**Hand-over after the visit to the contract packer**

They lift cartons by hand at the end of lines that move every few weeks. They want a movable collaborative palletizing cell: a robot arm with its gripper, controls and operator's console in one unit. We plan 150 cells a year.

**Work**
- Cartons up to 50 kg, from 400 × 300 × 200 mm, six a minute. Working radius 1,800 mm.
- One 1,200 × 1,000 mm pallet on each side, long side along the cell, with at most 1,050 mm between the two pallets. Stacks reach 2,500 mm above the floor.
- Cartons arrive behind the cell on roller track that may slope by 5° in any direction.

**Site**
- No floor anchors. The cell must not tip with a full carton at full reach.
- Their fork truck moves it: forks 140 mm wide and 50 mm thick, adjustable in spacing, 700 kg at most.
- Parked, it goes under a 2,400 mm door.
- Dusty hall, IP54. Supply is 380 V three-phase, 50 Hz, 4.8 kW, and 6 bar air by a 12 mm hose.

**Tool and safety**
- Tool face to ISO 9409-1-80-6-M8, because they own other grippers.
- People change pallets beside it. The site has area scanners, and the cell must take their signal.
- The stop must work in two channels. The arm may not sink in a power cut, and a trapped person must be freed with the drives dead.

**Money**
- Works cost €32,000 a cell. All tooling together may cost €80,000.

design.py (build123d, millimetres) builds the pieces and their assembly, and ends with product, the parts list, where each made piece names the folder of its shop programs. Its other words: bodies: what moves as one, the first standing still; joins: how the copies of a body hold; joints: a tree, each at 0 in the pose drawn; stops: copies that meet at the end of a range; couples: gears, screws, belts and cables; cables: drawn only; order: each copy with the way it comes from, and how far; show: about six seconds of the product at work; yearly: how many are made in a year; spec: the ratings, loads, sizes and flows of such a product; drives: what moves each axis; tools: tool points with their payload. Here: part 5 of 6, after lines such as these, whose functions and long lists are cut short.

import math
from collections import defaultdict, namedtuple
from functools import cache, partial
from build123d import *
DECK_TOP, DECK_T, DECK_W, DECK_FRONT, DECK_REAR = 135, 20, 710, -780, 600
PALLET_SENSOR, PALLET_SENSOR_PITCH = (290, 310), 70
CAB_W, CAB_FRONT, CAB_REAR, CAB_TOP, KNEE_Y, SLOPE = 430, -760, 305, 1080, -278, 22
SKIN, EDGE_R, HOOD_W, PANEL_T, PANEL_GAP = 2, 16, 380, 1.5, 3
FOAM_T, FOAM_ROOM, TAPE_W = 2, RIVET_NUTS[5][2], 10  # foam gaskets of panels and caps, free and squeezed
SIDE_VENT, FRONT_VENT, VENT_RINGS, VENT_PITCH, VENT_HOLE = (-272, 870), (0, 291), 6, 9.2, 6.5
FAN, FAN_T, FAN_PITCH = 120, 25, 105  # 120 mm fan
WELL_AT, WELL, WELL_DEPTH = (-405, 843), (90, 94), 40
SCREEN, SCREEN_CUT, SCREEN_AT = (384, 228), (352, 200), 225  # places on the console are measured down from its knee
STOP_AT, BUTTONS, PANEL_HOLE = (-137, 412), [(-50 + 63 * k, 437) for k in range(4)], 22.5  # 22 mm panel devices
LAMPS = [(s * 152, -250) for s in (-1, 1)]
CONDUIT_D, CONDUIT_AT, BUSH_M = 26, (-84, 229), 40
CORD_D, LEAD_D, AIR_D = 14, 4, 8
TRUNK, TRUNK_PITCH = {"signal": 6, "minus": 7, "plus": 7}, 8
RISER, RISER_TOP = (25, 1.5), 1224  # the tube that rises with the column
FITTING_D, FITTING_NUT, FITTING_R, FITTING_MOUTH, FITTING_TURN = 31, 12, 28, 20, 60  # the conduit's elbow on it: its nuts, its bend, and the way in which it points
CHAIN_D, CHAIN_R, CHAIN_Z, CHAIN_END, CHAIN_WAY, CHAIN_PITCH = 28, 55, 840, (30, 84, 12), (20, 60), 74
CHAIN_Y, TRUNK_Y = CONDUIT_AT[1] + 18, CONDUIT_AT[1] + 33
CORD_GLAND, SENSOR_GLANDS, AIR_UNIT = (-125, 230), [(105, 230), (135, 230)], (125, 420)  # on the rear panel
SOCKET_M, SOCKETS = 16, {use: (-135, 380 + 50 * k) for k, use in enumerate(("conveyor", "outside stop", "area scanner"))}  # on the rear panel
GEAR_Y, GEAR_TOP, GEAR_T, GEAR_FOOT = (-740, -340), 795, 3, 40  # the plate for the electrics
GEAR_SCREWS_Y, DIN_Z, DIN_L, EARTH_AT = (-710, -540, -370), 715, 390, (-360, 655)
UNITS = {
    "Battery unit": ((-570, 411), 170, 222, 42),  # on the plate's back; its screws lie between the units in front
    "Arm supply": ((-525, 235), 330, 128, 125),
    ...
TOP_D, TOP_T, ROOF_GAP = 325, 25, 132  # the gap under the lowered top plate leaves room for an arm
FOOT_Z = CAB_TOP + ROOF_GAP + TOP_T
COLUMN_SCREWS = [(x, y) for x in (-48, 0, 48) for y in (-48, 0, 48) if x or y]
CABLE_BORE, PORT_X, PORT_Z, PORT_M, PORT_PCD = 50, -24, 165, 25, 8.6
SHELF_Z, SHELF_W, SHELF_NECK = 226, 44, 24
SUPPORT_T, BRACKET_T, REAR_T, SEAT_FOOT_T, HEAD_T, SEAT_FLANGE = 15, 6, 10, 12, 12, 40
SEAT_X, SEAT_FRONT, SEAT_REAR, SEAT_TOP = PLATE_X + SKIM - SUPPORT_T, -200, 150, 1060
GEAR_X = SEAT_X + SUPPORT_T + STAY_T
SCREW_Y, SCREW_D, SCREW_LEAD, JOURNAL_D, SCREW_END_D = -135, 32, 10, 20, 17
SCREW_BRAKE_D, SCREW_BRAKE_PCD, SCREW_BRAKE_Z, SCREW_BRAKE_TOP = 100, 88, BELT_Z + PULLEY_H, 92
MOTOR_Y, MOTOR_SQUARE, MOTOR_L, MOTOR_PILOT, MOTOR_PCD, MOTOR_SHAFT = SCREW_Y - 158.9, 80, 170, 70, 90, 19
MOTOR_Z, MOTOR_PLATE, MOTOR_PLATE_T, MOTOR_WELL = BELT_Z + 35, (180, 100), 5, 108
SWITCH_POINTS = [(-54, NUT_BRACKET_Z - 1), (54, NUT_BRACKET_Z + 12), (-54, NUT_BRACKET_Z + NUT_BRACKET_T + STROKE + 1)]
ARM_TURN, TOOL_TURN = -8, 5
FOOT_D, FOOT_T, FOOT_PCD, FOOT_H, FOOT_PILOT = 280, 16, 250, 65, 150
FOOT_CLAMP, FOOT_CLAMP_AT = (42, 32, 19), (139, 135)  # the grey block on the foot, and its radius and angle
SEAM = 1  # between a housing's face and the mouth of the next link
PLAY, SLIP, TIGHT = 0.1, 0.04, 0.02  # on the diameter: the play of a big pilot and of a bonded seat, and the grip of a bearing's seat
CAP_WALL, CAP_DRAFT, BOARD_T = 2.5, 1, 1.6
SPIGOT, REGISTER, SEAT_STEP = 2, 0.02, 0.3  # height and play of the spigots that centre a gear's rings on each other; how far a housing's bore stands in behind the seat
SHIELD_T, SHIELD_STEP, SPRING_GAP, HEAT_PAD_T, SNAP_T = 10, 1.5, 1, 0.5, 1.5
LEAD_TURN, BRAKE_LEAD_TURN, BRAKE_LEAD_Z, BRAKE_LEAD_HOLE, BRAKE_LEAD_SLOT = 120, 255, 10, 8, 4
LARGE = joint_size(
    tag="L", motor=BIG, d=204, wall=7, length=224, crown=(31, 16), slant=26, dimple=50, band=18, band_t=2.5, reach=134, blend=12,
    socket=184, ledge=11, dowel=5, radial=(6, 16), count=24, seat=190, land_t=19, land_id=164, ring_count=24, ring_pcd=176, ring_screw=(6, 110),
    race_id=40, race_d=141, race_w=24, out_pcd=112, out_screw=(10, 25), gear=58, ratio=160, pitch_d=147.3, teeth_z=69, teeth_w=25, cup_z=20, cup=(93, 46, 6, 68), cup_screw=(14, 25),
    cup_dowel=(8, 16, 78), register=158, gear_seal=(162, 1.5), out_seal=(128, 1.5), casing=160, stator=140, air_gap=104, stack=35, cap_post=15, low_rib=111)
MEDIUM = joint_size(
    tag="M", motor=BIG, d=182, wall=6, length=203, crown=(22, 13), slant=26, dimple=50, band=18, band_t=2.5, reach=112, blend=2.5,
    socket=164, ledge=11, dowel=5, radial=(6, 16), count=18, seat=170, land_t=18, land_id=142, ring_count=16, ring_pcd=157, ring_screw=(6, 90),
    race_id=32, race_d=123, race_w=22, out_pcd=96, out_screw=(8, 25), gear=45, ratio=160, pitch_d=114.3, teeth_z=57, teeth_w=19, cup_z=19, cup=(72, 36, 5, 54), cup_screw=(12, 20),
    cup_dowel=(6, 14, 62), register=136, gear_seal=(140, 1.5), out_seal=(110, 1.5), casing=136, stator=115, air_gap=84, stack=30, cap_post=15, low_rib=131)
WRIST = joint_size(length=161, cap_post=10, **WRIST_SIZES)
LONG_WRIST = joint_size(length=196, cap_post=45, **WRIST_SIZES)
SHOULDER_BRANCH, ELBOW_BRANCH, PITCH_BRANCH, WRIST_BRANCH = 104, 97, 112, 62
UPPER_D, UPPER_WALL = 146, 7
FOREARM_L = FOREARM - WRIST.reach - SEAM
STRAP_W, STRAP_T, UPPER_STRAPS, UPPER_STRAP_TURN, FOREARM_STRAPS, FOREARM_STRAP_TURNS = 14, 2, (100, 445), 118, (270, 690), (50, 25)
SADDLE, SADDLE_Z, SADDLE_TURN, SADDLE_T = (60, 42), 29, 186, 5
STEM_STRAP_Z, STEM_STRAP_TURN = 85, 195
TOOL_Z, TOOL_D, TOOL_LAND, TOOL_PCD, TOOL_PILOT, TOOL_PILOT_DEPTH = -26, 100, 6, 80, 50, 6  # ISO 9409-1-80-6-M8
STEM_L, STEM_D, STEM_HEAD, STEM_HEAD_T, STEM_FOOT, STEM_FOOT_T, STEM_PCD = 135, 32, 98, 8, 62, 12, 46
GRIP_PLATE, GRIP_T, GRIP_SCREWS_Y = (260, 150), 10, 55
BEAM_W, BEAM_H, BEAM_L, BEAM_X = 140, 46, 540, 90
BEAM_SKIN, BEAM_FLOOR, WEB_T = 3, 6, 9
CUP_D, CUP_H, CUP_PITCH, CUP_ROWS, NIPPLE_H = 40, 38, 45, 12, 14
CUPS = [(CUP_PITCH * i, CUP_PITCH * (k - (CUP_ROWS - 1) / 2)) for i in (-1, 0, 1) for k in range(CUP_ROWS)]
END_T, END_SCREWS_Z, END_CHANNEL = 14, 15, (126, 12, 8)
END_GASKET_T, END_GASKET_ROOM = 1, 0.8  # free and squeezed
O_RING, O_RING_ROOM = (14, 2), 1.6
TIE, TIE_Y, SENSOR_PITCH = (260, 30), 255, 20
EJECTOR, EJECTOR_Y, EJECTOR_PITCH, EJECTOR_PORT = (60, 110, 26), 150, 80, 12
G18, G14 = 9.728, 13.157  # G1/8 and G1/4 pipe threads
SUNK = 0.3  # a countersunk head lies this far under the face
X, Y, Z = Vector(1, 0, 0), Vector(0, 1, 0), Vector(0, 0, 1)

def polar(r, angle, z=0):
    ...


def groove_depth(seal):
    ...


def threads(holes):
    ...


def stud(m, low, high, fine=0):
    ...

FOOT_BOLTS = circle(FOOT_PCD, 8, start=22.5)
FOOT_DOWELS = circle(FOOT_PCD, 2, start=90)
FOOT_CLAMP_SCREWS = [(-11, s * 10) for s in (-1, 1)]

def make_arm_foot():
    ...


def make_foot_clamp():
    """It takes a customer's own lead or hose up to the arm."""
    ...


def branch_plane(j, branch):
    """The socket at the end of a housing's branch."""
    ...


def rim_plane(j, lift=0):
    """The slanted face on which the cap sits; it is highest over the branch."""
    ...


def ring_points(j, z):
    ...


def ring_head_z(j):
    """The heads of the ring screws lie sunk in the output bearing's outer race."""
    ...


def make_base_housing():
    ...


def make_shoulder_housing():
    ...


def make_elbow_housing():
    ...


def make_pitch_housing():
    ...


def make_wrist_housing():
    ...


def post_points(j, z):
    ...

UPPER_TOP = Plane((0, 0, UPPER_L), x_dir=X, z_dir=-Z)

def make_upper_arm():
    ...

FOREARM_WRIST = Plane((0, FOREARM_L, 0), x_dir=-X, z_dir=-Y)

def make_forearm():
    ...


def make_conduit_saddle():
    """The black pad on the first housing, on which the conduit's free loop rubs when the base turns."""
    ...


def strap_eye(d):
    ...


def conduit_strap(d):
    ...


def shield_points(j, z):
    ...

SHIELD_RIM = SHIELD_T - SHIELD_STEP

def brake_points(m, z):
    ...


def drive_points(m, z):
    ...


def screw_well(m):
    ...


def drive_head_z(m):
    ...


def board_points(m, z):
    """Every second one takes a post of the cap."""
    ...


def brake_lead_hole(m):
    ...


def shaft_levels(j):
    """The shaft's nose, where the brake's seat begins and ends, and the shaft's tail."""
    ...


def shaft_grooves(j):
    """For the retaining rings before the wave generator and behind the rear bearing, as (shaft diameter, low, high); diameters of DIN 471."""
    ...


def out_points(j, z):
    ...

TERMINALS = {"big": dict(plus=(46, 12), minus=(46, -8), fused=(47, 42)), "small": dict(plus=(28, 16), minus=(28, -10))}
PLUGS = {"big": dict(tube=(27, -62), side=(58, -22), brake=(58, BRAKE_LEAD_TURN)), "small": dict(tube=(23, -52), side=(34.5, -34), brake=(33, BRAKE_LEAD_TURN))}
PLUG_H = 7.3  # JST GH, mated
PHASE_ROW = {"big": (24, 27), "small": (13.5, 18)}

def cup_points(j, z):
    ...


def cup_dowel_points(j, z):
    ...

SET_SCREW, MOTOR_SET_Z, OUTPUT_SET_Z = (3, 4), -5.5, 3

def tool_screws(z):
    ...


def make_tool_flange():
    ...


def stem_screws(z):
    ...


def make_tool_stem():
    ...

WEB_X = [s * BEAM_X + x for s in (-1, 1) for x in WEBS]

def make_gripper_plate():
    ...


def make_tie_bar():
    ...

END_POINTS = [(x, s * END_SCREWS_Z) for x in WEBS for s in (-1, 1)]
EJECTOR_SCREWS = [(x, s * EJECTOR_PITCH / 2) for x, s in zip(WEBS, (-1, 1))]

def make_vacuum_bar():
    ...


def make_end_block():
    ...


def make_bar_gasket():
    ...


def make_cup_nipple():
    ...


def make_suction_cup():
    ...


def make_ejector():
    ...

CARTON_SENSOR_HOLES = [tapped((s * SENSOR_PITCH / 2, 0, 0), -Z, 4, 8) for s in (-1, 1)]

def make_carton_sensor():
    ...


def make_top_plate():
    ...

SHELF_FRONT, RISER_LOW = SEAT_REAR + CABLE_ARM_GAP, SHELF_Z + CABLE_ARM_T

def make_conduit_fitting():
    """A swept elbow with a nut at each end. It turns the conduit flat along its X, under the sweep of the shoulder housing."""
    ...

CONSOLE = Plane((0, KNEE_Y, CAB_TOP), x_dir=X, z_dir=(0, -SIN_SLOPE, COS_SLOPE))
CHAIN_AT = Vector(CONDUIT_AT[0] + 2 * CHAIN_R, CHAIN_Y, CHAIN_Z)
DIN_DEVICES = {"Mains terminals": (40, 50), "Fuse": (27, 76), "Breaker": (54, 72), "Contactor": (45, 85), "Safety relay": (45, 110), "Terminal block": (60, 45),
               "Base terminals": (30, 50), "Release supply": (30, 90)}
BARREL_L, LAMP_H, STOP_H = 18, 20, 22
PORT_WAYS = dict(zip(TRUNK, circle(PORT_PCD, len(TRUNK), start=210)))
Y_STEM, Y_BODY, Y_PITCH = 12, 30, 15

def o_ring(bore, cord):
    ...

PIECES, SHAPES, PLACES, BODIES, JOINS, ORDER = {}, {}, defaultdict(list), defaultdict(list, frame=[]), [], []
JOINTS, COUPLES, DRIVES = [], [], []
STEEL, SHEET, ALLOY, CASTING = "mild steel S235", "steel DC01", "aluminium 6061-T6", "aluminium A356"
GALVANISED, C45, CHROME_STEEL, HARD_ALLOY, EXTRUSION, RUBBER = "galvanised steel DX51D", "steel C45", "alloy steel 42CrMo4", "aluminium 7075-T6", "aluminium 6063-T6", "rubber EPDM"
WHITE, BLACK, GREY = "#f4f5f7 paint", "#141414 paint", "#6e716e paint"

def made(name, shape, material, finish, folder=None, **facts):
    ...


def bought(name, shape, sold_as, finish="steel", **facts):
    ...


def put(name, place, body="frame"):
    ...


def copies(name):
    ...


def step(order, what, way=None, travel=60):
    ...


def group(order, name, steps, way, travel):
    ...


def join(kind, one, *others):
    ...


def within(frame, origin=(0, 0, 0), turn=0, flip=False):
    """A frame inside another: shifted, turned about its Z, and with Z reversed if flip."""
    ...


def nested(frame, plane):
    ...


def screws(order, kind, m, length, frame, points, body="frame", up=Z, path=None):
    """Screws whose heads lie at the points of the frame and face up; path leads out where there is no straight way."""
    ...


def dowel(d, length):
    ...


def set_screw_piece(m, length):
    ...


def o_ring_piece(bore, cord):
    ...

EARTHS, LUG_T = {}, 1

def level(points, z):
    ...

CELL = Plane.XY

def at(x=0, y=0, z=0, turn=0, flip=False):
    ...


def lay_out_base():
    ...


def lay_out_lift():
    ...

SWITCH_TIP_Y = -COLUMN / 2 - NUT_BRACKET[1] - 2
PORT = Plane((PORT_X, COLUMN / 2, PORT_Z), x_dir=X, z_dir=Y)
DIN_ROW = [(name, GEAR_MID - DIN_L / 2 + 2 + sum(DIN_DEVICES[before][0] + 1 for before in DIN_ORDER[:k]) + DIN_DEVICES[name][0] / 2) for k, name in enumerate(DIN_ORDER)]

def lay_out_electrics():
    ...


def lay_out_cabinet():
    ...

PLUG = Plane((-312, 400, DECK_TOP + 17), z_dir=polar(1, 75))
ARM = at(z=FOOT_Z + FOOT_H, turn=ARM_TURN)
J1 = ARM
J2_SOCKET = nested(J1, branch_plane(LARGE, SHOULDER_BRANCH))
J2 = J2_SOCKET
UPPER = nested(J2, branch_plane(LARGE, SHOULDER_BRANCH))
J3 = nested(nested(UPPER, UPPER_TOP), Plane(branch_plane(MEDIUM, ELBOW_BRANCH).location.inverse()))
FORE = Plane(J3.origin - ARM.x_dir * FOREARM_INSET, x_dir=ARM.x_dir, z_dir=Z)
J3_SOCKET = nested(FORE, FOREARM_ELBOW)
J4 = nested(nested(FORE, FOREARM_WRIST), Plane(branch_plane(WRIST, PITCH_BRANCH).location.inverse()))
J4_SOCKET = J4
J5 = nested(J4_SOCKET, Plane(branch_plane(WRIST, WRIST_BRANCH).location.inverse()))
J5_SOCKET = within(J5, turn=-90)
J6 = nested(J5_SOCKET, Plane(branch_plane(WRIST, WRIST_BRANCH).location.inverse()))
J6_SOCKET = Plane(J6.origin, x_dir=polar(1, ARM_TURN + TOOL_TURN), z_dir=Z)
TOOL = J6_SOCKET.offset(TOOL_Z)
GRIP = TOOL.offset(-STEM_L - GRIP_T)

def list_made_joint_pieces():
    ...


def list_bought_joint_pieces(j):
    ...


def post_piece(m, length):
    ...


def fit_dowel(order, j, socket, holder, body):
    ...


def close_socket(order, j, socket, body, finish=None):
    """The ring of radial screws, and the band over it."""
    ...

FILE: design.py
def build_joint(name, j, tee, frame, socket, case, output, branch):
    """One joint in its housing. case and output are the bodies that carry the housing and the output flange."""
    m, t, z, rotor = j.motor, j.tag, frame.z_dir, f"{name} rotor"
    brake = MEDIUM.tag if name == "base" else t  # the base holds no weight, and the large brake would stop it hard enough to rock the cell
    (_, cam_ring_z, _), (_, rear_ring_z, _) = shaft_grooves(j)

    def bearing(order, kind, level_z, way, inner=rotor, outer=case):
        rings = [put(f"{kind} inner {m.tag}", frame.offset(level_z), inner), put(f"{kind} outer {m.tag}", frame.offset(level_z), outer)]
        step(order, rings, way, 90)
        return rings

    def retain(order, d, level_z):
        order.append({"put": [put(f"Retaining ring {d}", frame.offset(level_z), rotor)], "in_place": "wound"})

    def lock(order, plane, shaft_d, level_z, body):
        step(order, put(set_screw_piece(*SET_SCREW), nested(plane, Plane((0, shaft_d / 2 + SET_SCREW[1], j.rings_z + level_z), z_dir=Y)), body), plane.y_dir, 25)

    def seal_face(order, size, plane, level_z, way, body=case):
        """An O-ring, stuck with grease in its groove; way is that of face_groove."""
        step(order, put(o_ring_piece(*size), plane.offset(level_z + way * groove_depth(size) / 2), body), -way * z, 10)

    spindle = []
    step(spindle, shaft := put(f"Rotor shaft {t}", frame, rotor))
    step(spindle, magnets := put(f"Rotor {t}", frame.offset(j.stack_z), rotor), z, 130)
    front = bearing(spindle, "Bearing", j.land_z - m.bearing[2], -z)
    tail = bearing(spindle, "Tube bearing", shaft_levels(j)[3] - m.tail_bearing[2], z, output, rotor)

    motor, rear_end = [], within(frame, turn=LEAD_TURN)
    step(motor, casing := put(f"Motor casing {t}", frame, case))
    step(motor, coils := put(f"Stator {t}", frame.offset(j.stack_z), case), z, 90)
    step(motor, put(f"Wave spring {m.tag}", frame.offset(j.land_z - m.bearing[2] - SPRING_GAP), case), z, 90)
    group(motor, f"{name} spindle", spindle, z, 150)
    step(motor, seal := put(f"Lip seal {m.tag}", frame.offset(j.seal_z), case), -z)
    step(motor, put(f"End shield {t}", rear_end.offset(j.shield_z), case), z)
    screws(motor, "Cap screw", m.post_m, 12, frame, shield_points(j, j.shield_z + SHIELD_RIM - screw_well(m.post_m)[1]), case)
    rear = bearing(motor, "Bearing", j.brake_z - m.bearing[2], z)
    retain(motor, m.bearing[0], rear_ring_z)
    step(motor, [put(f"Brake {brake}", frame.offset(j.brake_z), case), put(f"Brake disc {brake}", frame.offset(j.brake_z), rotor)], z)
    screws(motor, "Cap screw", m.post_m, m.screw - 5, frame, brake_points(m, j.brake_z + m.brake[1] - screw_well(m.post_m)[1]), case)
    step(motor, put(f"Motor encoder ring {m.tag}", frame.offset(j.rings_z), rotor), z)
    lock(motor, frame, m.tail - SLIP, MOTOR_SET_Z, rotor)
    step(motor, cam := put(f"Wave generator {t}", frame, rotor), -z)
    retain(motor, m.nose, cam_ring_z + 0.1)

    steps = []
    step(steps, housing_copy := put(tee, frame, case))
    group(steps, f"{name} motor", motor, -z, j.board_z + 10)
    ring = []
    step(ring, spline := put(f"Circular spline {t}", frame, case))
    seal_face(ring, j.gear_seal, frame, j.flange_z, -1)
    seal_face(ring, j.gear_seal, frame, j.teeth_z + SPIGOT, 1)
    group(steps, f"{name} spline", ring, -z, j.land_z + 10)
    step(steps, put(f"Gear case {t}", frame, case), -z, j.land_z)
    gear = []
    step(gear, [put(f"Outer race {t}", frame, case), race := put(f"Inner race {t}", socket, output)])
    step(gear, pins := [put(f"Gear dowel {t}", within(socket, p), output) for p in cup_dowel_points(j, j.cup_z + j.cup[2] - j.cup_dowel[1])], z, 25)
    seal_face(gear, j.gear_seal, frame, j.race_w, -1)
    step(gear, cup := put(f"Flexspline {t}", socket, output), z)
    screws(gear, "Cap screw", *j.cup_screw, socket, cup_points(j, j.cup_z + j.cup[2]), output, path=[z * j.teeth_end])
    group(steps, f"{name} gear", gear, -z, j.land_z + 10)
    screws(steps, "Cap screw", *j.ring_screw, frame, ring_points(j, ring_head_z(j)), case, -Z)
    # The motor has passed the housing's land with its leads standing up beside the brake. Now they are laid out through the end shield's slot,
    # and the drive casing goes on from the cap's side.
    cover, hole = [], brake_lead_hole(m)
    mouth = nested(frame.offset(j.brake_z), Plane(hole.at, z_dir=-hole.along))
    step(cover, drive := put(f"Drive casing {m.tag}", frame.offset(j.brake_z), case))
    step(cover, bush := put(f"Lead bush {m.tag}", mouth, case), mouth.z_dir, 20)
    group(steps, f"{name} drive casing", cover, z, 130)
    screws(steps, "Cap screw", m.post_m, m.screw, frame, drive_points(m, j.brake_z + drive_head_z(m)), case)
    seal_face(steps, j.out_seal, socket, 0, 1, output)
    hub = []
    step(hub, flange := put(f"Output flange {t}", socket, output))
    step(hub, tube := put(f"Output tube {t}", socket, output), z)
    group(steps, f"{name} output", hub, -z, j.board_z + 20)
    screws(steps, "Cap screw", *j.out_screw, socket, out_points(j, j.out_screw[0] + 0.5 - j.band), output, -Z)
    lean = within(frame, turn=90)  # the set screw points to the low side of the housing's rim
    step(steps, put(f"Output encoder ring {m.tag}", lean.offset(j.rings_z), output), z)
    lock(steps, lean, m.tail_bearing[0] - REGISTER, OUTPUT_SET_Z, output)
    step(steps, put(f"Heat pad {m.tag}", frame.offset(j.board_z - HEAT_PAD_T), case), z)
    step(steps, put(f"Drive board {m.tag}", frame.offset(j.board_z), case), z)
    screws(steps, "Cap screw", m.post_m, 10, frame, board_points(m, j.board_z + BOARD_T)[::2], case)
    step(steps, [put(post_piece(m, j.cap_post), within(frame, p), case) for p in post_points(j, j.board_z + BOARD_T)], z)
    step(steps, gasket := put(f"Cap gasket {t}", nested(frame, rim_plane(j)), case), z, 130)
    step(steps, put(f"Cap {t}", frame.offset(j.length - WRIST.length) if j is LONG_WRIST else frame, case), z, 130)
    screws(steps, "Cap screw", m.post_m, 8, frame, post_points(j, j.boss_z + CAP_WALL), case)
    fit_dowel(steps, j, nested(frame, branch_plane(j, branch)), housing_copy, case)

    join("glue", shaft, magnets)  # only the two halves of the motor and the cap's gasket are bonded
    join("glue", casing, coils)
    join("glue", gasket, housing_copy)
    join("press", shaft, front[0], rear[0], tail[1], cam)  # a flat carries the torque of the cam
    join("press", casing, seal)
    join("press", drive, bush)
    join("press", race, *pins)
    join("press", flange, tube)
    JOINTS.append({"name": rotor, "type": "hinge", "on": case, "moves": rotor, "at": frame.offset(j.stack_z).origin, "axis": z})
    return steps, cam, cup, spline, [coils, magnets]


# name, size, housing, its frame and branch, the socket that takes its output, the bodies before and after, whether the housing is on the body after,
# range from the pose as drawn, rated and peak torque, speed
# Rated is the motor's lasting torque through the gear at 80%; the drive limits the peak. With 50 kg at full reach the shoulder holds 1,650 N m, the elbow 800
# and the wrist 125. For the shoulder that is 10.2 N m at the standing motor, and over rated only while it lifts there; a cycle's mean is about 1,100.
# The gears bear a mean of 1,570, 820 and 280 N m, and for a moment 4,460, 2,030 and 890; the brakes hold 2,560, 1,280 and 360, and that of the base 1,280.
# The flexsplines' eight screws (M14, M12 and M8, tightened to 205, 128 and 37 N m) grip with 2,980, 1,720 and 550 N m at a friction of 0.15, before their two dowels
# take any load; the output flanges' screws with 3,600, 1,990 and 520, and the ring screws with 3,480, 2,070 and 540.
# The cell stands free. With 50 kg at full reach its weight acts 305 mm from the column and its tipping line lies at 528, a factor of 1.7 at rest.
# While the vacuum switches report a carton, the controller holds the tool to 1.2 m/s and 1 m/s2, which keeps the factor at 1.5 and allows seven cycles a minute;
# it compares both encoders of each joint with these limits, and trips the safety relay beyond them. A stop by the base's brake then leaves 1.4.
# The joints' full speeds are for the empty gripper and for short reaches; the empty swing leaves 1.7.
AXES = [
    ("base", LARGE, "Base housing", J1, SHOULDER_BRANCH, ARM, "column", "turret", True, (-180 - ARM_TURN, 180 - ARM_TURN), 900, 1200, 100),
    ("shoulder", LARGE, "Shoulder housing", J2, SHOULDER_BRANCH, J2_SOCKET, "turret", "upper arm", True, (-120, 120), 1340, 2000, 90),
    ("elbow", MEDIUM, "Elbow housing", J3, ELBOW_BRANCH, J3_SOCKET, "upper arm", "forearm", False, (-70, 250), 805, 1100, 120),
    ("wrist pitch", LONG_WRIST, "Pitch housing", J4, PITCH_BRANCH, J4_SOCKET, "forearm", "wrist", False, (-180, 180), 134, 300, 180),
    ("wrist turn", WRIST, "Wrist housing", J5, WRIST_BRANCH, J5_SOCKET, "wrist", "hand", False, (-180, 180), 134, 300, 180),
    ("tool roll", WRIST, "Wrist housing", J6, WRIST_BRANCH, J6_SOCKET, "hand", "tool", False, (-360 - TOOL_TURN, 360 - TOOL_TURN), 134, 150, 180),
]
UPPER_EYES = [within(UPPER, (0, 0, z), UPPER_STRAP_TURN) for z in UPPER_STRAPS]
FOREARM_EYES = [within(nested(FORE, Plane((0, y, 0), x_dir=-Z, z_dir=Y)), turn=turn) for y, turn in zip(FOREARM_STRAPS, FOREARM_STRAP_TURNS)]
STEM_EYE = within(GRIP, (0, 0, STEM_STRAP_Z), STEM_STRAP_TURN)


def strap_piece(name, d):
    return bought(name, partial(conduit_strap, d), f"rubber strap clip for a {d} mm tube with an eye for {CONDUIT_D} mm conduit", "#f4f5f7 rubber", material=RUBBER)

def lay_out_arm():
    list_made_joint_pieces()
    for j in (LARGE, MEDIUM, WRIST):
        list_bought_joint_pieces(j)
    for name, shape in (("Base housing", make_base_housing), ("Shoulder housing", make_shoulder_housing), ("Elbow housing", make_elbow_housing),
                        ("Pitch housing", make_pitch_housing), ("Wrist housing", make_wrist_housing), ("Upper arm", make_upper_arm), ("Forearm", make_forearm)):
        made(name, shape, CASTING, WHITE)
    built = {}
    for name, j, tee, frame, branch, socket, before, after, rides, travel, rated, peak, speed in AXES:
        JOINTS.append({"name": name, "type": "hinge", "on": before, "moves": after, "at": frame.origin, "axis": frame.z_dir, "range": travel})
        built[name], cam, cup, spline, motor = build_joint(name, j, tee, frame, socket, *((after, before) if rides else (before, after)), branch)
        COUPLES.append({"follows": f"{name} rotor", "drive": name, "ratio": j.ratio if rides else -j.ratio, "between": [cam, spline if rides else cup], "unit": True})
        DRIVES.append({"joint": name, "by": motor, "rated": rated, "peak": peak, "speed": speed, "brake": True})

    arm = []
    step(arm, foot := put(made("Arm foot", make_arm_foot, ALLOY, WHITE), ARM, "column"))
    fit_dowel(arm, LARGE, ARM, foot, "column")
    bought("Foot clamp", make_foot_clamp, "clamp block for a 10 mm lead", "light grey plastic", material="PP")
    step(arm, put("Foot clamp", block_at := within(ARM, polar(*FOOT_CLAMP_AT, FOOT_T - FOOT_H), FOOT_CLAMP_AT[1]), "column"), Z, 30)
    screws(arm, "Cap screw", 4, 20, block_at, level(FOOT_CLAMP_SCREWS, FOOT_CLAMP[2] - screw_well(4)[1]), "column")
    group(arm, "base joint", built["base"], Z, 60)
    close_socket(arm, LARGE, ARM, "column")
    step(arm, put(made("Conduit saddle", make_conduit_saddle, "PA12", "black plastic"), saddle := within(J1, (0, 0, SADDLE_Z), SADDLE_TURN), "turret"), saddle.x_dir)
    screws(arm, "Button screw", 5, 12, saddle, [(LARGE.d / 2 + SADDLE_T + 2, 0, 0)], "turret", X)
    group(arm, "shoulder joint", built["shoulder"], J2.z_dir, 60)
    close_socket(arm, LARGE, J2_SOCKET, "turret")
    step(arm, upper := put("Upper arm", UPPER, "upper arm"), Z)
    close_socket(arm, LARGE, UPPER, "upper arm", "white")
    group(arm, "elbow joint", built["elbow"], Z, 60)
    close_socket(arm, MEDIUM, nested(UPPER, UPPER_TOP), "upper arm")
    link = []
    step(link, fore := put("Forearm", FORE, "forearm"))
    fit_dowel(link, MEDIUM, J3_SOCKET, fore, "forearm")
    group(arm, "forearm link", link, -J3.z_dir, 60)
    close_socket(arm, MEDIUM, J3_SOCKET, "forearm")
    group(arm, "pitch joint", built["wrist pitch"], FORE.y_dir, 60)
    close_socket(arm, WRIST, nested(FORE, FOREARM_WRIST), "forearm")
    group(arm, "turn joint", built["wrist turn"], -J4.z_dir, 60)
    close_socket(arm, WRIST, J4_SOCKET, "wrist")
    group(arm, "roll joint", built["tool roll"], -J5.z_dir, 60)
    close_socket(arm, WRIST, J5_SOCKET, "hand")
    end = []
    step(end, flange := put(made("Tool flange", make_tool_flange, ALLOY, "aluminium"), J6_SOCKET, "tool"))
    fit_dowel(end, WRIST, J6_SOCKET, flange, "tool")
    step(end, key := put(dowel(8, 16), within(TOOL, (-TOOL_PCD / 2, 0, -8)), "tool"), -Z, 20)
    join("press", key, flange)
    group(arm, "tool end", end, -Z, 60)
    close_socket(arm, WRIST, J6_SOCKET, "tool", "white")
    for name, d, eyes, link_copy, body in (("Upper arm strap", UPPER_D, UPPER_EYES, upper, "upper arm"), ("Forearm strap", WRIST.d, FOREARM_EYES, fore, "forearm")):
        for eye in eyes:
            arm.append({"put": [strap := put(strap_piece(name, d), eye, body)], "in_place": "wound"})
            join("clamp", strap, link_copy)

    step(ORDER, top := put(made("Top plate", make_top_plate, STEEL, BLACK), at(z=FOOT_Z - TOP_T), "column"), Z)
    screws(ORDER, "Sunk screw", 12, 45, CELL, level(COLUMN_SCREWS, FOOT_Z - SUNK), "column")
    pins = [put(dowel(8, 24), within(ARM, p - Z * (FOOT_H + 11)), "column") for p in FOOT_DOWELS]
    step(ORDER, pins, Z, 20)
    join("press", top, *pins)
    group(ORDER, "arm", arm, Z, 100)
    for p in FOOT_BOLTS:
        screws(ORDER, "Hex bolt", 12, 35, ARM, level([p], FOOT_T - FOOT_H), "column", path=[Z * 37, (ARM.from_local_coords(p) - ARM.origin) * 2.5])
    bought("Conduit fitting", make_conduit_fitting, f"swept 90 degree compression elbow from {RISER[0]} mm tube to {CONDUIT_D} mm conduit", "chrome", material="brass C360")
    step(ORDER, fitting := put("Conduit fitting", at(*CONDUIT_AT, RISER_TOP, FITTING_TURN), "column"), Z, 30)
    join("crimp", fitting, "Riser-1")  # its nut closes a cutting ring on the tube


# ---------------------------------------------------------------- Gripper
def lay_out_gripper():
    step(ORDER, stem := put(made("Tool stem", make_tool_stem, HARD_ALLOY, "aluminium"), TOOL, "tool"), -Z)
    screws(ORDER, "Cap screw", 8, 20, TOOL, tool_screws(-STEM_HEAD_T), "tool", -Z)
    ORDER.append({"put": [strap := put(strap_piece("Stem strap", STEM_D), STEM_EYE, "tool")], "in_place": "wound"})
    join("clamp", strap, stem)
    step(ORDER, put(made("Gripper plate", make_gripper_plate, ALLOY, "aluminium"), GRIP, "tool"), -Z)
    screws(ORDER, "Sunk screw", 8, 20, GRIP, stem_screws(SUNK), "tool", -Z)
    sold_as = "bellows suction cup 40 mm on a G1/8 nipple with check valve"
    bought("Cup nipple", make_cup_nipple, sold_as, "black plastic", material=ALLOY, grams=9, threads=stud(G18, 0, BEAM_FLOOR))
    bought("Suction cup", make_suction_cup, sold_as, "#1459c0 rubber", material="silicone", grams=9)
    bought("Ejector", make_ejector, "vacuum ejector 6 bar, 230 l/min, with 24 V suction and blow-off valves and a vacuum switch", "aluminium", grams=420)
    for s in (-1, 1):
        steps, top = [], within(GRIP, (s * BEAM_X, 0, 0))
        step(steps, put(made("Vacuum bar", make_vacuum_bar, EXTRUSION, "aluminium"), top, "tool"))
        for way, name, finish in ((-1, "Blue end block", "#1459c0 paint"), (1, "Black end block", BLACK)):
            face = nested(top, Plane((0, way * BEAM_L / 2, -BEAM_H / 2), x_dir=X, z_dir=way * Y))
            end = face.offset(END_GASKET_ROOM)
            step(steps, put(made("Bar gasket", make_bar_gasket, RUBBER, "black rubber"), face, "tool"), end.z_dir)
            step(steps, put(made(name, make_end_block, ALLOY, finish, "end_block"), end, "tool"), end.z_dir)
            screws(steps, "Sunk screw", 4, 20, end, level(END_POINTS, END_T - SUNK), "tool")
        step(steps, [put(name, within(top, (x, y, -BEAM_H - drop)), "tool") for x, y in CUPS for name, drop in (("Cup nipple", 0), ("Suction cup", NIPPLE_H))], -Z, 20)
        ejector = within(top, (0, EJECTOR_Y, 0))
        step(steps, put(bought("O-ring", partial(o_ring, *O_RING), "ORING {}x{}".format(*O_RING), "black rubber"), ejector.offset(O_RING_ROOM / 2), "tool"), Z)
        step(steps, put("Ejector", ejector, "tool"), Z)
        screws(steps, "Cap screw", 5, 35, ejector, level(EJECTOR_SCREWS, EJECTOR[2]), "tool")
        group(ORDER, f"vacuum bar {s}", steps, -Z, 60)
    screws(ORDER, "Cap screw", 5, 20, GRIP, [(x, s * GRIP_SCREWS_Y, GRIP_T) for x in WEB_X for s in (-1, 1)], "tool")
    step(ORDER, [put(made("Tie bar", make_tie_bar, ALLOY, "aluminium"), within(GRIP, (0, s * TIE_Y, 0)), "tool") for s in (-1, 1)], Z, 20)
    screws(ORDER, "Cap screw", 5, 20, GRIP, [(x, s * TIE_Y, GRIP_T) for x in WEB_X for s in (-1, 1)], "tool")
    bought("Carton sensor", make_carton_sensor, "photoelectric carton sensor 24 V", "aluminium", grams=110, threads=threads(CARTON_SENSOR_HOLES))
    step(ORDER, put("Carton sensor", within(GRIP, (0, -TIE_Y, 0)), "tool"), -Y)
    screws(ORDER, "Cap screw", 4, 16, GRIP, [(s * SENSOR_PITCH / 2, -TIE_Y, GRIP_T) for s in (-1, 1)], "tool")


lay_out_base()
lay_out_lift()
lay_out_electrics()
lay_out_cabinet()
lay_out_arm()
lay_out_gripper()

# ================================================================ Cables and hoses
# 380 V three-phase and neutral, 10 A: plug, cord, mains terminals, main switch, breaker, two contactors in series, all with four poles; then three phases go to
# the arm supply, and one phase and the neutral to the lift drive.
# Earth: from the cord by the mains terminals to the gear plate's lug, and from there a wire each to the deck, the hood and the four panels.
# Supplies, lift drive and lift motor have an earth core in their cables; the arm has nothing over 48 V.
# 230 V, 2.5 A: one phase and the neutral from the breaker to the control supply, so that the controls and the vacuum stay on at a stop.
# 48 V, 42 A, and 60 A for a second, where the controller slows the arm: arm supply, 50 A fuse, base terminals, then the trunk. On the lift that is two single cores of 10 mm2 and a signal cable,
# all made for chains, in their own compartment of the energy chain (7.9 diameters of radius) and up the column to a plug in the arm's foot.
# From there it runs from drive board to drive board. Its two FEP cores have 10 mm2 up to
# the elbow, and 2.5 mm2 beyond the 25 A fuse on the elbow's board. They end in ring lugs, which pass the joints' tubes; both lugs of a pole lie on one screw terminal.
# The last board's free socket takes the bus terminator, not drawn
# Each board feeds its own motor by three leads with ring lugs (big boards up to 100 A, for the shoulder's 98; small ones 28 A, for 26), and reads its two encoder rings.
# It makes 5 V and 3.3 V from the trunk or from channel B, but the 12 V for its gates only from channel A (48 V, 1 A fuse) while B is live; its brake hangs on channel B (48 V, 2 A fuse).
# So each channel alone takes the torque off and closes the brake, whatever the processor does and whatever holds the 48 V up.
# The brake's coil discharges into a suppressor, so it closes at once; the processor also drops it as soon as the trunk fails.
# Brake release without drive power, 48 V, 1.25 A: control supply, release supply, the mirror contacts of both contactors, and the fourth button, which feeds channels A and B
# by a contact each for as long as it is held. The trunk stays dead, and the boards' processors run from channel B. The one joint that is chosen on the screen
# opens its brake and can be pushed aside; shoulder and elbow short their windings meanwhile, so that they sink slowly.
# 24 V, 20 A: control supply, battery unit, fused terminals, then controller, IO box, safety relay, release supply, lift drive, screen and fans.
# In a power cut the battery unit holds the 24 V up for 20 minutes. The controller trips the safety relay as soon as the 48 V fails; that drops the contactors,
# and their mirror contacts then pass the release current.
# The lift drive closes both brakes of the lift itself as soon as its 230 V fails, because the battery would hold them open until the relay's delayed contacts open.
# Lift motor, its brake and its encoder: lift drive, by two cables. The brake and encoder on the ball screw: lift drive, which closes both brakes if the encoders disagree.
# The controller reaches the arm by the bus pair at the base terminals, lift drive and IO box by fieldbus, and the screen by Ethernet.
# The two outputs of its speed monitor lie in the safety relay's stop circuit.
# Stop button: two channels to the safety relay. Its instant contacts tell the controller to brake by the motors; half a second later the others open channels A and B,
# the lift drive's two torque-off inputs, the lift's brake supply and the contactors. The first button resets it. Motor currents limit the force at creep speed only:
# at full speed the site's area scanner, on the relay's second input, must keep people out of reach.
# Three M12 sockets on the rear panel: area scanner (24 V, two safe outputs, warning field) and outside stop (two channels and a reset) to the safety relay, conveyor to the IO box.
# A site that has no outside stop screws a bridging plug into that socket.
# IO box: two buttons, lamps, lift switches and pallet sensors, and through the conduit the ejectors' valves and vacuum switches and the carton sensor.
# Air, 6 bar: filter-regulator, Y piece, then a tube through the conduit to each ejector.
# The two tubes and three leads run unbroken through energy chain, riser and conduit, but are drawn only up to the chain and on from the conduit's end
# The loops outside the arm suit palletizing, with the tool down and turned half a turn at most each way.
# Plugs and lugs on the cables' ends, the lugs' screws, cable ties and the slack that lets a panel be set aside are not drawn

CABLES = []
PLUS_CORE, MINUS_CORE, STOP_CORE = "#e07820 plastic", "#1c3f94 plastic", "#e0b400 plastic"
CORE_D, WRIST_CORE_D, SIGNAL_D, BRAKE_LEAD_D = 5.2, 3.4, 3.2, 2.5


def leg(body, frame, *points):
    """Points on one body, as (x, y, z) or (x, y, z, direction) in a frame."""
    return [(body, frame.from_local_coords(tuple(p)[:3]), frame.from_local_coords(p[3]) - frame.origin if len(tuple(p)) > 3 else None) for p in points]


def cable(d, *legs, finish="black rubber"):
    points = [p for part in legs for p in part]
    through = []
    for k, (body, here, way) in enumerate(points):
        before, after = points[max(k - 1, 0)][1], points[min(k + 1, len(points) - 1)][1]
        way = way or sum((v.normalized() for v in (here - before, after - here) if v.length), Vector())
        through.append([body, here, way.normalized()])
    CABLES.append({"d": d, "finish": finish, "through": through})


def swept(d, *corners):
    """Straight runs from corner to corner, with bends of three diameters."""
    points = [Vector(p) for p in corners]
    ways = [(b - a).normalized() for a, b in zip(points, points[1:])]
    path = [(*points[0], ways[0])]
    for corner_at, before, after in zip(points[1:], ways, ways[1:]):
        setback = 3 * d * math.tan(math.radians(before.get_angle(after)) / 2)
        path += [(*(corner_at - before * setback), before), (*(corner_at + after * setback), after)]
    return [*path, (*points[-1], ways[-1])]


def backward(part):
    return [(body, here, way and -way) for body, here, way in part[::-1]]


def fixed(*points):
    return leg("frame", CELL, *points)


def terminal(name, along=0, low=False, k=0):
    """Out of a unit's terminals on the gear plate, into the free room in front of them."""
    if name in UNITS:
        (y, z), _, h, depth = UNITS[name]
        z += h / 2 - 16
    else:
        y, z, depth = [y for n, y in DIN_ROW if n == name][k], DIN_Z + (-32 if low else 32), DIN_DEVICES[name][1] - 20
    return fixed((GEAR_X - depth, y + along, z, -X), (min(GEAR_X - depth - 25, 10), y + along, z, -X))


def patch(d, start, end, finish="grey plastic"):
    """A loop from one terminal to another."""
    a, b = start[-1][1], end[-1][1]
    cable(d, start, fixed((min(a.X, b.X) - min((b - a).length / 2, 90), (a.Y + b.Y) / 2, (a.Z + b.Z) / 2, b - a)), backward(end), finish=finish)


def under(frame, depth, drop=40):
    """Into a panel device from behind."""
    return leg("frame", frame, (0, 0, -depth - drop, Z), (0, 0, -depth, Z))


def wire_cabinet():
    aisle, rear, green = 172, CAB_REAR, "#6aa823 plastic"  # cables pass between the lift's seat and the side panels
    x, z = CORD_GLAND
    coil = [(COIL_AT[0] + p.X, COIL_AT[1] + p.Y, DECK_TOP + 13 + 1.9 * k) for k in range(25) for p in [polar(COIL_R - 16 * ((k + 2) // 8 % 2), 130 - 45 * k)]]
    main_switch = Plane((-CAB_W / 2 + SKIN - FOAM_ROOM + WELL_DEPTH + 62, *WELL_AT), x_dir=Y, z_dir=-X)
    cable(CORD_D, leg("frame", PLUG, (0, 0, 72, Z)), fixed((-280, 560, DECK_TOP + 13), *coil, (-140, 650, 205), (-80, 560, 225), (x, rear + 70, z, -Y), (x, rear - 30, z, -Y), (-aisle, 165, z + 20, -Y),
                                                           (-aisle, -220, 300, -Y), (-130, -480, 480), (-70, -660, 640)), backward(terminal("Mains terminals", -6, True)))
    cable(9, terminal("Mains terminals", -6), fixed((-60, -600, 790), (-48, -447, 825)), leg("frame", main_switch, (-15, 15, -30, Z), (-15, 15, 0, Z)))
    cable(9, leg("frame", main_switch, (15, -15, 0, -Z)), fixed((-40, -440, 880), (-37, -570, 800)), backward(terminal("Breaker")))
    patch(8, terminal("Breaker", -12, True), terminal("Contactor", -8))
    patch(8, terminal("Contactor", -10, True), terminal("Contactor", 12, k=1))
    patch(8, terminal("Contactor", -10, True, 1), terminal("Arm supply", -130))
    patch(7, terminal("Contactor", 10, True, 1), terminal("Lift drive", -15))
    patch(6, terminal("Breaker", 12, True), terminal("Control supply", -40))
    (middle, height), w, h, depth = UNITS["Battery unit"]
    for k, start in enumerate((terminal("Control supply", 40), terminal("Terminal block", -22, True))):  # round the gear plate's edge to its back
        x, y, z = GEAR_X + GEAR_T + depth - 5, middle + w / 2 - 8, height + h / 2 - 20 + 8 * k
        cable(6, start, fixed((-5, -345, 628 + 30 * k), (105, -306, 630 + 10 * k), (158, -330, 590 + 10 * k), (x, y + 73, z, -Y), (x, y, z, -Y)), finish="grey plastic")
    patch(6, terminal("Arm supply", 130), terminal("Fuse", 0, True), PLUS_CORE)
    patch(6, terminal("Fuse"), terminal("Base terminals", -10, True), PLUS_CORE)
    patch(6, terminal("Arm supply", 145), terminal("Base terminals", -2, True), MINUS_CORE)
    for k, (name, along) in enumerate((("Robot controller", -90), ("IO box", -70), ("Safety relay", 0), ("Lift drive", -21))):
        patch(4, terminal("Terminal block", -10 + 10 * k, True), terminal(name, along))
    for k in range(2):
        patch(4, terminal("Safety relay", 6 * k - 16, True), terminal("Contactor", 0, True, k))
    for k, end in enumerate((terminal("Robot controller", -70), terminal("Lift drive", 2), terminal("Base terminals", 5, True))):
        patch(5, terminal("Safety relay", 8 * k, True), end, STOP_CORE)
    patch(4, terminal("Terminal block", -16, True), terminal("Release supply", 0, True))
    patch(3, terminal("Release supply"), terminal("Contactor", -18))
    patch(3, terminal("Contactor", 18), terminal("Contactor", -18, k=1))
    patch(5, terminal("Robot controller", 95), terminal("Base terminals", 11, True))
    patch(5, terminal("Robot controller", -50), terminal("IO box", -55))
    patch(5, terminal("Robot controller", 20), terminal("Lift drive", -5))
    patch(5, terminal("Robot controller", 60), terminal("Arm supply", 60))

    def lug(name, turn=0):
        """Onto the rim of an earth lug."""
        p = polar(6 if name in ("Deck", "Gear plate") else 4.3, turn)
        return leg("frame", EARTHS[name], (2.5 * p.X, 2.5 * p.Y, 28, -Z), (p.X, p.Y, LUG_T, -Z))

    cable(4, terminal("Mains terminals", 12, True), fixed((-45, -520, 660)), lug("Gear plate"), finish=green)
    earth_ways = {"Deck": [(-60, -420, 560), (-50, -580, 260)], "Left panel": [(-60, -420, 700)], "Front panel": [(-60, -450, 640), (-115, -680, 605)],
                  "Right panel": [(101, -313, 586), (150, -285, 520)], "Rear panel": [(-60, -320, 640), (-aisle, -220, 630, Y), (-aisle, 150, 620, Y)],
                  "Hood": [(-60, -330, 700), (-aisle, -215, 760, Y), (-aisle, 150, 880, Y)]}
    for k, (name, way) in enumerate(earth_ways.items()):
        cable(4, backward(lug("Gear plate", 50 * (k + 1))), fixed(*way), lug(name), finish=green)

    def console(x, down):
        return within(CONSOLE, (x, -down, 0))

    cable(5, terminal("Safety relay", 6), fixed((-80, -560, 775)), under(console(*STOP_AT), SKIN + 48, 20), finish=STOP_CORE)
    cable(5, terminal("Robot controller", -20), fixed((-110, -570, 620, Z)), under(console(-60, SCREEN_AT), 40))
    cable(4, terminal("Terminal block", -20), fixed((-30, -460, 820, Z)), under(console(0, SCREEN_AT), 40))
    for k, (button, start) in enumerate(zip(BUTTONS, (terminal("Safety relay", -6), terminal("IO box", -32), terminal("IO box", -24), terminal("Contactor", 0, k=1)))):
        cable(3, start, fixed((-40 - 6 * k, -660, 720 + 50 * (k == 3), Z)), under(console(*button), BARREL_L))
    cable(4, terminal("Base terminals", -12), fixed((-45, -470, 800), (20, -640, 830)), under(console(BUTTONS[3][0] - 6, BUTTONS[3][1]), BARREL_L), finish=STOP_CORE)
    for k, ((x, z), start) in enumerate(zip(SOCKETS.values(), (terminal("IO box", -16), terminal("Safety relay", 14), terminal("Safety relay", -14)))):
        y = rear - SKIN + FOAM_ROOM + PANEL_T - BARREL_L
        cable(6, start, fixed((-110 - 10 * k, -430, 600 + 30 * k), (-aisle, -220, z + 30, Y), (-aisle, 150, z, Y), (x, y - 30, z, Y), (x, y, z, Y)), finish=STOP_CORE if k else "grey plastic")
    for k, (x, y) in enumerate(LAMPS):
        cable(3, terminal("IO box", 8 * k), fixed((-70, -520, 720), (-20, -300, 880)), under(at(x, y, CAB_TOP), BARREL_L))
    for k, s in enumerate((-1, 1)):
        hub = (s * (CAB_W / 2 - SKIN + FOAM_ROOM - FAN_T), *SIDE_VENT, s * X)
        cable(3, terminal("Terminal block", 10 * k - 5), fixed((-20, -330, 800), (s * 120, *SIDE_VENT, s * X), hub))
    for k, (x, z) in enumerate(SWITCH_POINTS):
        cable(4, terminal("IO box", 20 + 8 * k), fixed((-100, -460, (z + 620) / 2), (min(x, 5), -355, min(z + 20, 900)), (x, -315 if z < 900 else -280, z, Y), (x, SWITCH_TIP_Y - 45, z, Y)))
    for k, (d, y) in enumerate(((8, 15), (6, -15))):
        cable(d, terminal("Lift drive", 8 + 8 * k), fixed((-80, -330 - 20 * k, 430), (0, MOTOR_Y + y, MOTOR_Z + MOTOR_L + 50, -Z), (0, MOTOR_Y + y, MOTOR_Z + MOTOR_L, -Z)))
    side, gap = Y * SCREW_Y + polar(SCREW_BRAKE_D / 2, -65, SCREW_BRAKE_Z + 12), MOTOR_Y + MOTOR_PLATE[1] / 2 + 16
    cable(5, terminal("Lift drive", 22), fixed((-75, -310, 440), (-10, gap - 15, 350), *swept(5, (side.X, gap, 270), (side.X, gap, side.Z), side)))
    for k, (s, (x, z)) in enumerate(zip((-1, 1), SENSOR_GLANDS)):
        cable(LEAD_D, terminal("IO box", 48 + 8 * k), fixed((-50, -420, 590), (-20, -325, 520), (aisle, -215, 440 + 10 * k, Y), (aisle, 150, 300 + 10 * k, Y), (x, rear - 30, z, Y), (x, rear + 35, z, Y),
                                                            (x + 45 * s, rear + 52, 190), (x + 85 * s if s > 0 else -100, rear + 22, DECK_TOP + 6, s * X), (s * (PALLET_SENSOR[0] - 20), PALLET_SENSOR[1], DECK_TOP + 6, s * X)))

    def into_chain(u, v, lane=CONDUIT_AT[1]):
        x, y = CHAIN_AT.X + u, lane + v
        return fixed((x + 110, y, CHAIN_Z - 40, Z), (x + 110, y, CHAIN_Z + 10, Z), (x + 55, y, CHAIN_Z + 65, -X), (x, y, CHAIN_Z + 10, -Z), (x, y, CHAIN_Z - CHAIN_END[2], -Z))

    for k, (d, u, v) in enumerate(((5, 5, -7), (5, 5, 7), (LEAD_D, 5, 0))):
        cable(d, terminal("IO box", 64 + 6 * k), fixed((-30, -335, 600 + 6 * k), (100, -270, 560 + 6 * k), (aisle, -200, 560 + 6 * k, Y), (aisle, 130, 640 + 6 * k, Y)), into_chain(u, v))
    for s in (-1, 1):
        x, y, z = AIR_UNIT[0], rear - SKIN + FOAM_ROOM - 2 - Y_BODY, AIR_UNIT[1] + s * Y_PITCH / 2
        cable(AIR_D, fixed((x, y, z, -Y), (x, y - 45 + 6 * s, z + 45, Z)), into_chain(-4, 5 * s), finish="#2a6fd0 plastic")

    def along_chain(y):
        moving_end = Vector(CONDUIT_AT[0], y, SHELF_Z - CHAIN_END[2])
        return fixed((CHAIN_AT.X, y, CHAIN_Z - CHAIN_END[2], -Z), (CHAIN_AT.X, y, CHAIN_Z - 200, -Z)) + leg(
            "column", CELL, (*(moving_end + X * 2 * CHAIN_R), -Z), (*(moving_end + (X - Z) * CHAIN_R), -X), (*moving_end, Z))

    # The energy chain hangs from the hood's back to the chain shelf; each of its compartments is drawn as a round strand
    for y in (CONDUIT_AT[1], TRUNK_Y):
        cable(CHAIN_D, along_chain(y), finish="#101010 plastic")
    # The trunk flexes only in the chain. From the shelf on it is tied to the cable arm, passes the rear bracket's slot beside it, and climbs inside the column.
    for k, ((lane, d), finish) in enumerate(zip(TRUNK.items(), (STOP_CORE, MINUS_CORE, PLUS_CORE))):
        side, over, behind = TRUNK_PITCH * (k - 1), RISER_LOW + 22, SHELF_FRONT + SHELF_NECK + 10
        x, y, port, foot = PORT_X + side, TRUNK_Y + side, PORT.from_local_coords(PORT_WAYS[lane]), ARM.from_local_coords((*lane_at(lane, CORE_D), -FOOT_H))
        to_slot = swept(d, (CONDUIT_AT[0], y, SHELF_Z), (CONDUIT_AT[0], y, over), (x, y, over), (x, behind, over), (x, behind, PORT_Z), (x, SEAT_REAR - REAR_T, PORT_Z))
        inside = swept(d, port + Y * 30, (port.X, port.Z - PORT_Z, port.Z), (port.X, port.Z - PORT_Z, PORT_Z + 100))
        cable(d, terminal("Base terminals", 4 + side), fixed((-33 + side, -323, 718 + side), (93, -268, 679 + side), (aisle, -190, 700 + side, Y), (aisle, 150, 740 + side, Y)),
              into_chain(0, side, TRUNK_Y)[:-1], along_chain(y), leg("column", CELL, *to_slot, *inside, (*foot, Z)), finish=finish)


COIL_AT, COIL_R = (-140, 520), 150
# Where the two cores and the signal cable lie side by side in a joint's tube, in diameters of a core
LANES = {"plus": (-0.29, 0.63), "minus": (0.56, -0.1), "signal": (-0.42, -0.69)}


def on_board(j, place, height):
    return polar(*place, j.board_z + BOARD_T + height)


def lane_at(lane, core):
    return tuple(core * share for share in LANES[lane])


def out_of_tube(j, lane, core, pole):
    """From the tube's upper end to the board. The whole length of the tube is left for the cores to twist in."""
    m, (x, y) = j.motor, lane_at(lane, core)
    if lane == "signal":
        end = on_board(j, PLUGS[m.tag]["tube"], PLUG_H)
        return swept(SIGNAL_D, (x, y, j.shield_z), (x, y, end.Z + 3.1 * SIGNAL_D), end + Z * 3.1 * SIGNAL_D, end)
    end = on_board(j, TERMINALS[m.tag][pole], m.terminal[1] + core / 2)
    return swept(core, (x, y, j.shield_z), (x, y, end.Z + 3), end)


def beside_motor(j, branch, lane, core, flange):
    """From the board over its edge, down beside the motor and out of the branch; where an output flange closes that, on into its tube."""
    m, d, (up, across) = j.motor, SIGNAL_D if lane == "signal" else core, lane_at(lane, core)
    gap, shelf, wall = (j.casing + j.d) / 4 - j.wall / 2, j.land_z + j.land_t + 10, j.d / 2 + core / 2 + 0.5
    if lane == "signal":
        plug = on_board(j, PLUGS[m.tag]["side"], PLUG_H)
        start, y = [plug, plug + Z * 3.1 * d], -2.7 * core
    else:
        start = [on_board(j, TERMINALS[m.tag][lane], m.terminal[1] + d / 2)]
        y = start[0].Y
    z = (branch if flange else max(branch, shelf + 2 * core)) - up
    down = [(gap, y, shelf + 1.6 * (wall - gap)), (wall, y, shelf), (wall, across, z)] if flange else [(gap, y, z)]
    return swept(d, *start, (gap, y, start[-1].Z), *down, (j.reach + SEAM, across, z))


def wire_arm():
    for lane, finish in zip(LANES, (PLUS_CORE, MINUS_CORE, STOP_CORE)):
        core = CORE_D
        trunk = leg("column", ARM, *((*lane_at(lane, core), z, Z) for z in (-FOOT_H, 0)))
        for name, j, _, frame, branch, _, before, after, rides, *_ in AXES:
            case, d = after if rides else before, SIGNAL_D if lane == "signal" else core
            side = leg(case, frame, *beside_motor(j, branch, lane, core, name in ("base", "wrist turn", "tool roll")))
            cable(d, trunk, leg(case, frame, *out_of_tube(j, lane, core, lane)) if rides else backward(side), finish=finish)
            if name == "elbow":
                core = WRIST_CORE_D
                x, z = lane_at(lane, core)
                trunk = backward(leg(case, frame, (x, z, -j.band, Z), *out_of_tube(j, lane, core, "fused" if lane == "plus" else lane)))
                trunk += leg(after, FORE, (45, 4, z), (8 + x, 50, z), (x, 150, z, Y), (x, FOREARM_L - 40, z, Y))
            else:
                trunk = side if rides else backward(leg(case, frame, *out_of_tube(j, lane, core, lane)))
    for name, j, _, frame, _, _, before, after, rides, *_ in AXES:
        m, case, outside = j.motor, after if rides else before, j.d / 2 - j.wall - 4
        (pitch, row), coil, slot, top = PHASE_ROW[m.tag], j.air_gap / 2 + 6, j.shield_z + SHIELD_RIM / 2, j.board_z + BOARD_T + m.terminal[1] + m.phases / 2
        for k in (-1, 0, 1):
            y = 1.2 * m.phases * k
            way = swept(m.phases, (coil, y, j.shield_z - 3), (coil + 2.2 * m.phases, y, slot), (outside, y, slot), (outside, y, top), (row, pitch * k, top))
            cable(m.phases, leg(case, within(frame, turn=LEAD_TURN), *way))
        plug, low = on_board(j, PLUGS[m.tag]["brake"], PLUG_H), j.brake_z + BRAKE_LEAD_Z
        over = plug + Z * 3.1 * BRAKE_LEAD_D
        way = swept(BRAKE_LEAD_D, *(polar(r, BRAKE_LEAD_TURN, z) for r, z in ((m.brake[0] / 2, low), (outside, low), (outside, over.Z))), over, plug)
        cable(BRAKE_LEAD_D, leg(case, frame, *way), finish="red plastic")

def dress_arm():
    floor = at(z=FOOT_Z - 1117, turn=ARM_TURN)  # the heights below are those of an arm whose foot stands at 1,117 mm

    def eyes(body, frames, d):
        return [point for frame in frames for point in leg(body, frame, (strap_eye(d), 0, 0, Z))]

    wrist_end = (55, 905, 1975, (0.3, 0.8, -0.55))
    fore_eyes = eyes("forearm", FOREARM_EYES, WRIST.d)
    # The conduit leaves its elbow flat, 36 mm under the shoulder housing, and rises only outside that housing's sweep.
    # Its free loop up to the first strap is long enough to wind round the foot for half a turn of the base each way. Its bends are no tighter than three diameters
    mouth = at(*CONDUIT_AT, RISER_TOP + 2 + FITTING_R, FITTING_TURN)
    cable(CONDUIT_D, leg("column", mouth, (FITTING_R + 4, 0, 0, X), (FITTING_R + FITTING_MOUTH, 0, 0, X)), leg("column", floor, (-68, 342, 1143)),
          leg("turret", floor, (-15, 420, 1177), (80, 450, 1208), (190, 412, 1230), (256, 320, 1275)), leg("upper arm", floor, (252, 195, 1354), (193, 105, 1432)),
          eyes("upper arm", UPPER_EYES, UPPER_D),
          leg("upper arm", floor, (178, 62, 1921), (139, 17, 1940), (39, -112, 1845)), leg("forearm", floor, (-53, -99, 1842), (-99, -35, 1927), (-75, 52, 2040), (-36, 157, 2064)),
          fore_eyes[:1], leg("forearm", floor, (12, 440, 2000), (25, 560, 1995)), fore_eyes[1:], leg("forearm", floor, (13, 803, 2010), wrist_end), finish="#101010 plastic")
    # Tubes and leads hang in a free loop of 420 mm from the conduit's end to the strap on the stem, which lies too near the axis to draw them taut; from there they turn with the tool.
    top, valve_y = EJECTOR[2], EJECTOR_Y + 40
    for d, (u, v), way, end in ((AIR_D, (0, -5), [(-47, 22, 49), (-78, 89, 88)], (-BEAM_X, EJECTOR_Y - 30, top + 12)),
                                (AIR_D, (-6, 4), [(-18, 40, 41), (39, 84, 89)], (BEAM_X, EJECTOR_Y - 30, top + 12)),
                                (5, (7, -4), [(-75, 25, 40), (-122, 130, 85)], (-BEAM_X - 15, valve_y, top)),
                                (5, (3, 3), [(-25, 50, 35), (35, 160, 80)], (BEAM_X - 15, valve_y, top)),
                                (LEAD_D, (4, 9), [(-38, -55, 45), (-8, -200, 55)], (0, -TIE_Y, 0))):
        loop = leg("hand", GRIP, *((x + u, y + v, z) for x, y, z in ((-178, -30, 52), (-165, 50, 48), (-135, 100, 100), (-85, 52, 140))))
        eye = leg("tool", STEM_EYE, *((strap_eye(STEM_D) + u, v, s * STRAP_W / 2, -Z) for s in (1, -1)))
        cable(d, leg("forearm", floor, wrist_end), loop, eye, leg("tool", GRIP, *way, (end[0], end[1], end[2] + 20, -Z), (*end, -Z)), finish="#e4e4e0 plastic")


wire_cabinet()
wire_arm()
dress_arm()

if __name__ == "__main__":
    assembly = Compound(children=[
        *copies("Deck"),  # Deck
        *copies("Foot block"),  # Foot block
        *copies("Fork block"),  # Fork block
        *copies("Rear bar"),  # Rear bar
        *copies("Guard end"),  # Guard end
        *copies("Weld nut M20"),  # Weld nut M20
        *copies("Weld nut M10"),  # Weld nut M10
        *copies("Bar end"),  # Bar end
        *copies("Foot pad"),  # Foot pad
        *copies("Foot dish"),  # Foot dish
        *copies("Foot stem"),  # Foot stem
        *copies("Nut M20"),  # Nut M20
        *copies("Outrigger"),  # Outrigger
        *copies("Weld nut M12"),  # Weld nut M12
        *copies("Tube plug"),  # Tube plug
        *copies("Rivet nut M8"),  # Rivet nut M8
        *copies("Set screw M10x16"),  # Set screw M10x16
        *copies("Button screw M8x20"),  # Button screw M8x20
        *copies("Small foot"),  # Small foot
        *copies("Small stem"),  # Small stem
        *copies("Nut M12"),  # Nut M12
        *copies("Pallet sensor"),  # Pallet sensor
        *copies("Cap screw M5x16"),  # Cap screw M5x16
        *copies("Seat foot"),  # Seat foot
        *copies("Left rail support"),  # Left rail support
        *copies("Rail support"),  # Rail support
        *copies("Front bracket"),  # Front bracket
        *copies("Rear bracket"),  # Rear bracket
        *copies("End bearing housing"),  # End bearing housing
        *copies("End bearing core"),  # End bearing core
        *copies("Cap screw M6x20"),  # Cap screw M6x20
        *copies("Lower buffer"),  # Lower buffer
        *copies("Cap screw M12x30"),  # Cap screw M12x30
        *copies("Column"),  # Column
        *copies("Column cap"),  # Column cap
        *copies("Nut bracket"),  # Nut bracket
        *copies("Rail"),  # Rail
        *copies("Cap screw M8x25"),  # Cap screw M8x25
        *copies("Rail cap"),  # Rail cap
        *copies("Carriage"),  # Carriage
        *copies("Trunk gland"),  # Trunk gland
        *copies("Gland M25"),  # Gland M25
        *copies("Ball screw"),  # Ball screw
        *copies("Ball nut"),  # Ball nut
        *copies("Slip washer"),  # Slip washer
        *copies("Shoulder screw"),  # Shoulder screw
        *copies("Button screw M8x25"),  # Button screw M8x25
        *copies("O-ring 4"),  # O-ring 4
        *copies("Shim"),  # Shim
        *copies("Carriage plate"),  # Carriage plate
        *copies("Cap screw M10x25"),  # Cap screw M10x25
        *copies("Grease nipple"),  # Grease nipple
        *copies("Cable arm"),  # Cable arm
        *copies("Chain shelf"),  # Chain shelf
        *copies("Riser"),  # Riser
        *copies("Chain end"),  # Chain end
        *copies("Cap screw M4x16"),  # Cap screw M4x16
        *copies("Cap screw M8x16"),  # Cap screw M8x16
        *copies("Lock nut"),  # Lock nut
        *copies("Head plate"),  # Head plate
        *copies("Upper buffer"),  # Upper buffer
        *copies("Top bearing inner"),  # Top bearing inner
        *copies("Top bearing outer"),  # Top bearing outer
        *copies("Lift switch"),  # Lift switch
        *copies("Switch nut"),  # Switch nut
        *copies("Key 5"),  # Key 5
        *copies("Spacer"),  # Spacer
        *copies("Screw brake"),  # Screw brake
        *copies("Screw brake hub"),  # Screw brake hub
        *copies("Cap screw M5x55"),  # Cap screw M5x55
        *copies("Screw pulley"),  # Screw pulley
        *copies("End washer"),  # End washer
        *copies("Button screw M6x12"),  # Button screw M6x12
        *copies("Motor plate"),  # Motor plate
        *copies("Jack block"),  # Jack block
        *copies("Lift motor"),  # Lift motor
        *copies("Lift motor shaft"),  # Lift motor shaft
        *copies("Button screw M6x16"),  # Button screw M6x16
        *copies("Key 6"),  # Key 6
        *copies("Motor pulley"),  # Motor pulley
        *copies("Set screw M4x6"),  # Set screw M4x6
        *copies("Belt"),  # Belt
        *copies("Hex bolt M6x70"),  # Hex bolt M6x70
        *copies("Cap screw M8x20"),  # Cap screw M8x20
        *copies("Belt guard"),  # Belt guard
        *copies("Clinch nut M6"),  # Clinch nut M6
        *copies("Cap screw M6x40"),  # Cap screw M6x40
        *copies("Gear plate"),  # Gear plate
        *copies("Gear stay"),  # Gear stay
        *copies("Cap screw M8x12"),  # Cap screw M8x12
        *copies("Earth lug M6"),  # Earth lug M6
        *copies("Cap screw M6x12"),  # Cap screw M6x12
        *copies("Battery unit"),  # Battery unit
        *copies("Arm supply"),  # Arm supply
        *copies("Cap screw M5x10"),  # Cap screw M5x10
        *copies("Robot controller"),  # Robot controller
        *copies("Lift drive"),  # Lift drive
        *copies("IO box"),  # IO box
        *copies("Control supply"),  # Control supply
        *copies("DIN rail"),  # DIN rail
        *copies("Button screw M5x10"),  # Button screw M5x10
        *copies("Nut M5"),  # Nut M5
        *copies("Nut M6"),  # Nut M6
        *copies("Base terminals"),  # Base terminals
        *copies("Fuse"),  # Fuse
        *copies("Terminal block"),  # Terminal block
        *copies("Safety relay"),  # Safety relay
        *copies("Contactor"),  # Contactor
        *copies("Breaker"),  # Breaker
        *copies("Mains terminals"),  # Mains terminals
        *copies("Release supply"),  # Release supply
        *copies("Hood"),  # Hood
        *copies("Sill"),  # Sill
        *copies("Left frame"),  # Left frame
        *copies("Side lip"),  # Side lip
        *copies("Floor rail"),  # Floor rail
        *copies("Rear corner"),  # Rear corner
        *copies("Knee corner"),  # Knee corner
        *copies("Nose corner"),  # Nose corner
        *copies("Right frame"),  # Right frame
        *copies("End lip"),  # End lip
        *copies("Stud M4x10"),  # Stud M4x10
        *copies("Earth lug M4"),  # Earth lug M4
        *copies("Nut M4"),  # Nut M4
        *copies("Chain bracket"),  # Chain bracket
        *copies("Cap screw M4x12"),  # Cap screw M4x12
        *copies("Screen"),  # Screen
        *copies("Screen glass"),  # Screen glass
        *copies("Cap screw M4x6"),  # Cap screw M4x6
        *copies("Stop collar"),  # Stop collar
        *copies("Stop mushroom"),  # Stop mushroom
        *copies("Stop contacts"),  # Stop contacts
        *copies("Button"),  # Button
        *copies("Panel nut M22"),  # Panel nut M22
        *copies("Lamp base"),  # Lamp base
        *copies("Lamp dome"),  # Lamp dome
        *copies("Conduit bush"),  # Conduit bush
        *copies("Riser wiper"),  # Riser wiper
        *copies("Panel nut M40"),  # Panel nut M40
        *copies("Column wiper"),  # Column wiper
        *copies("Conduit fitting"),  # Conduit fitting
        *copies("Rivet nut M5"),  # Rivet nut M5
        *copies("Side gasket"),  # Side gasket
        *copies("Left panel"),  # Left panel
        *copies("Switch well"),  # Switch well
        *copies("Switch plate"),  # Switch plate
        *copies("Switch knob"),  # Switch knob
        *copies("Main switch"),  # Main switch
        *copies("Stud M4x35"),  # Stud M4x35
        *copies("Fan"),  # Fan
        *copies("Button screw M5x12"),  # Button screw M5x12
        *copies("Right panel"),  # Right panel
        *copies("End gasket"),  # End gasket
        *copies("Front panel"),  # Front panel
        *copies("Air filter"),  # Air filter
        *copies("Rear panel"),  # Rear panel
        *copies("Panel nut M25"),  # Panel nut M25
        *copies("Gland M12"),  # Gland M12
        *copies("Panel nut M12"),  # Panel nut M12
        *copies("Signal socket"),  # Signal socket
        *copies("Panel nut M16"),  # Panel nut M16
        *copies("Socket cap"),  # Socket cap
        *copies("Air unit"),  # Air unit
        *copies("Y piece"),  # Y piece
        *copies("Mains plug"),  # Mains plug
        *copies("Rotor shaft L"),  # Rotor shaft L
        *copies("Rotor L"),  # Rotor L
        *copies("Bearing inner big"),  # Bearing inner big
        *copies("Bearing outer big"),  # Bearing outer big
        *copies("Tube bearing inner big"),  # Tube bearing inner big
        *copies("Tube bearing outer big"),  # Tube bearing outer big
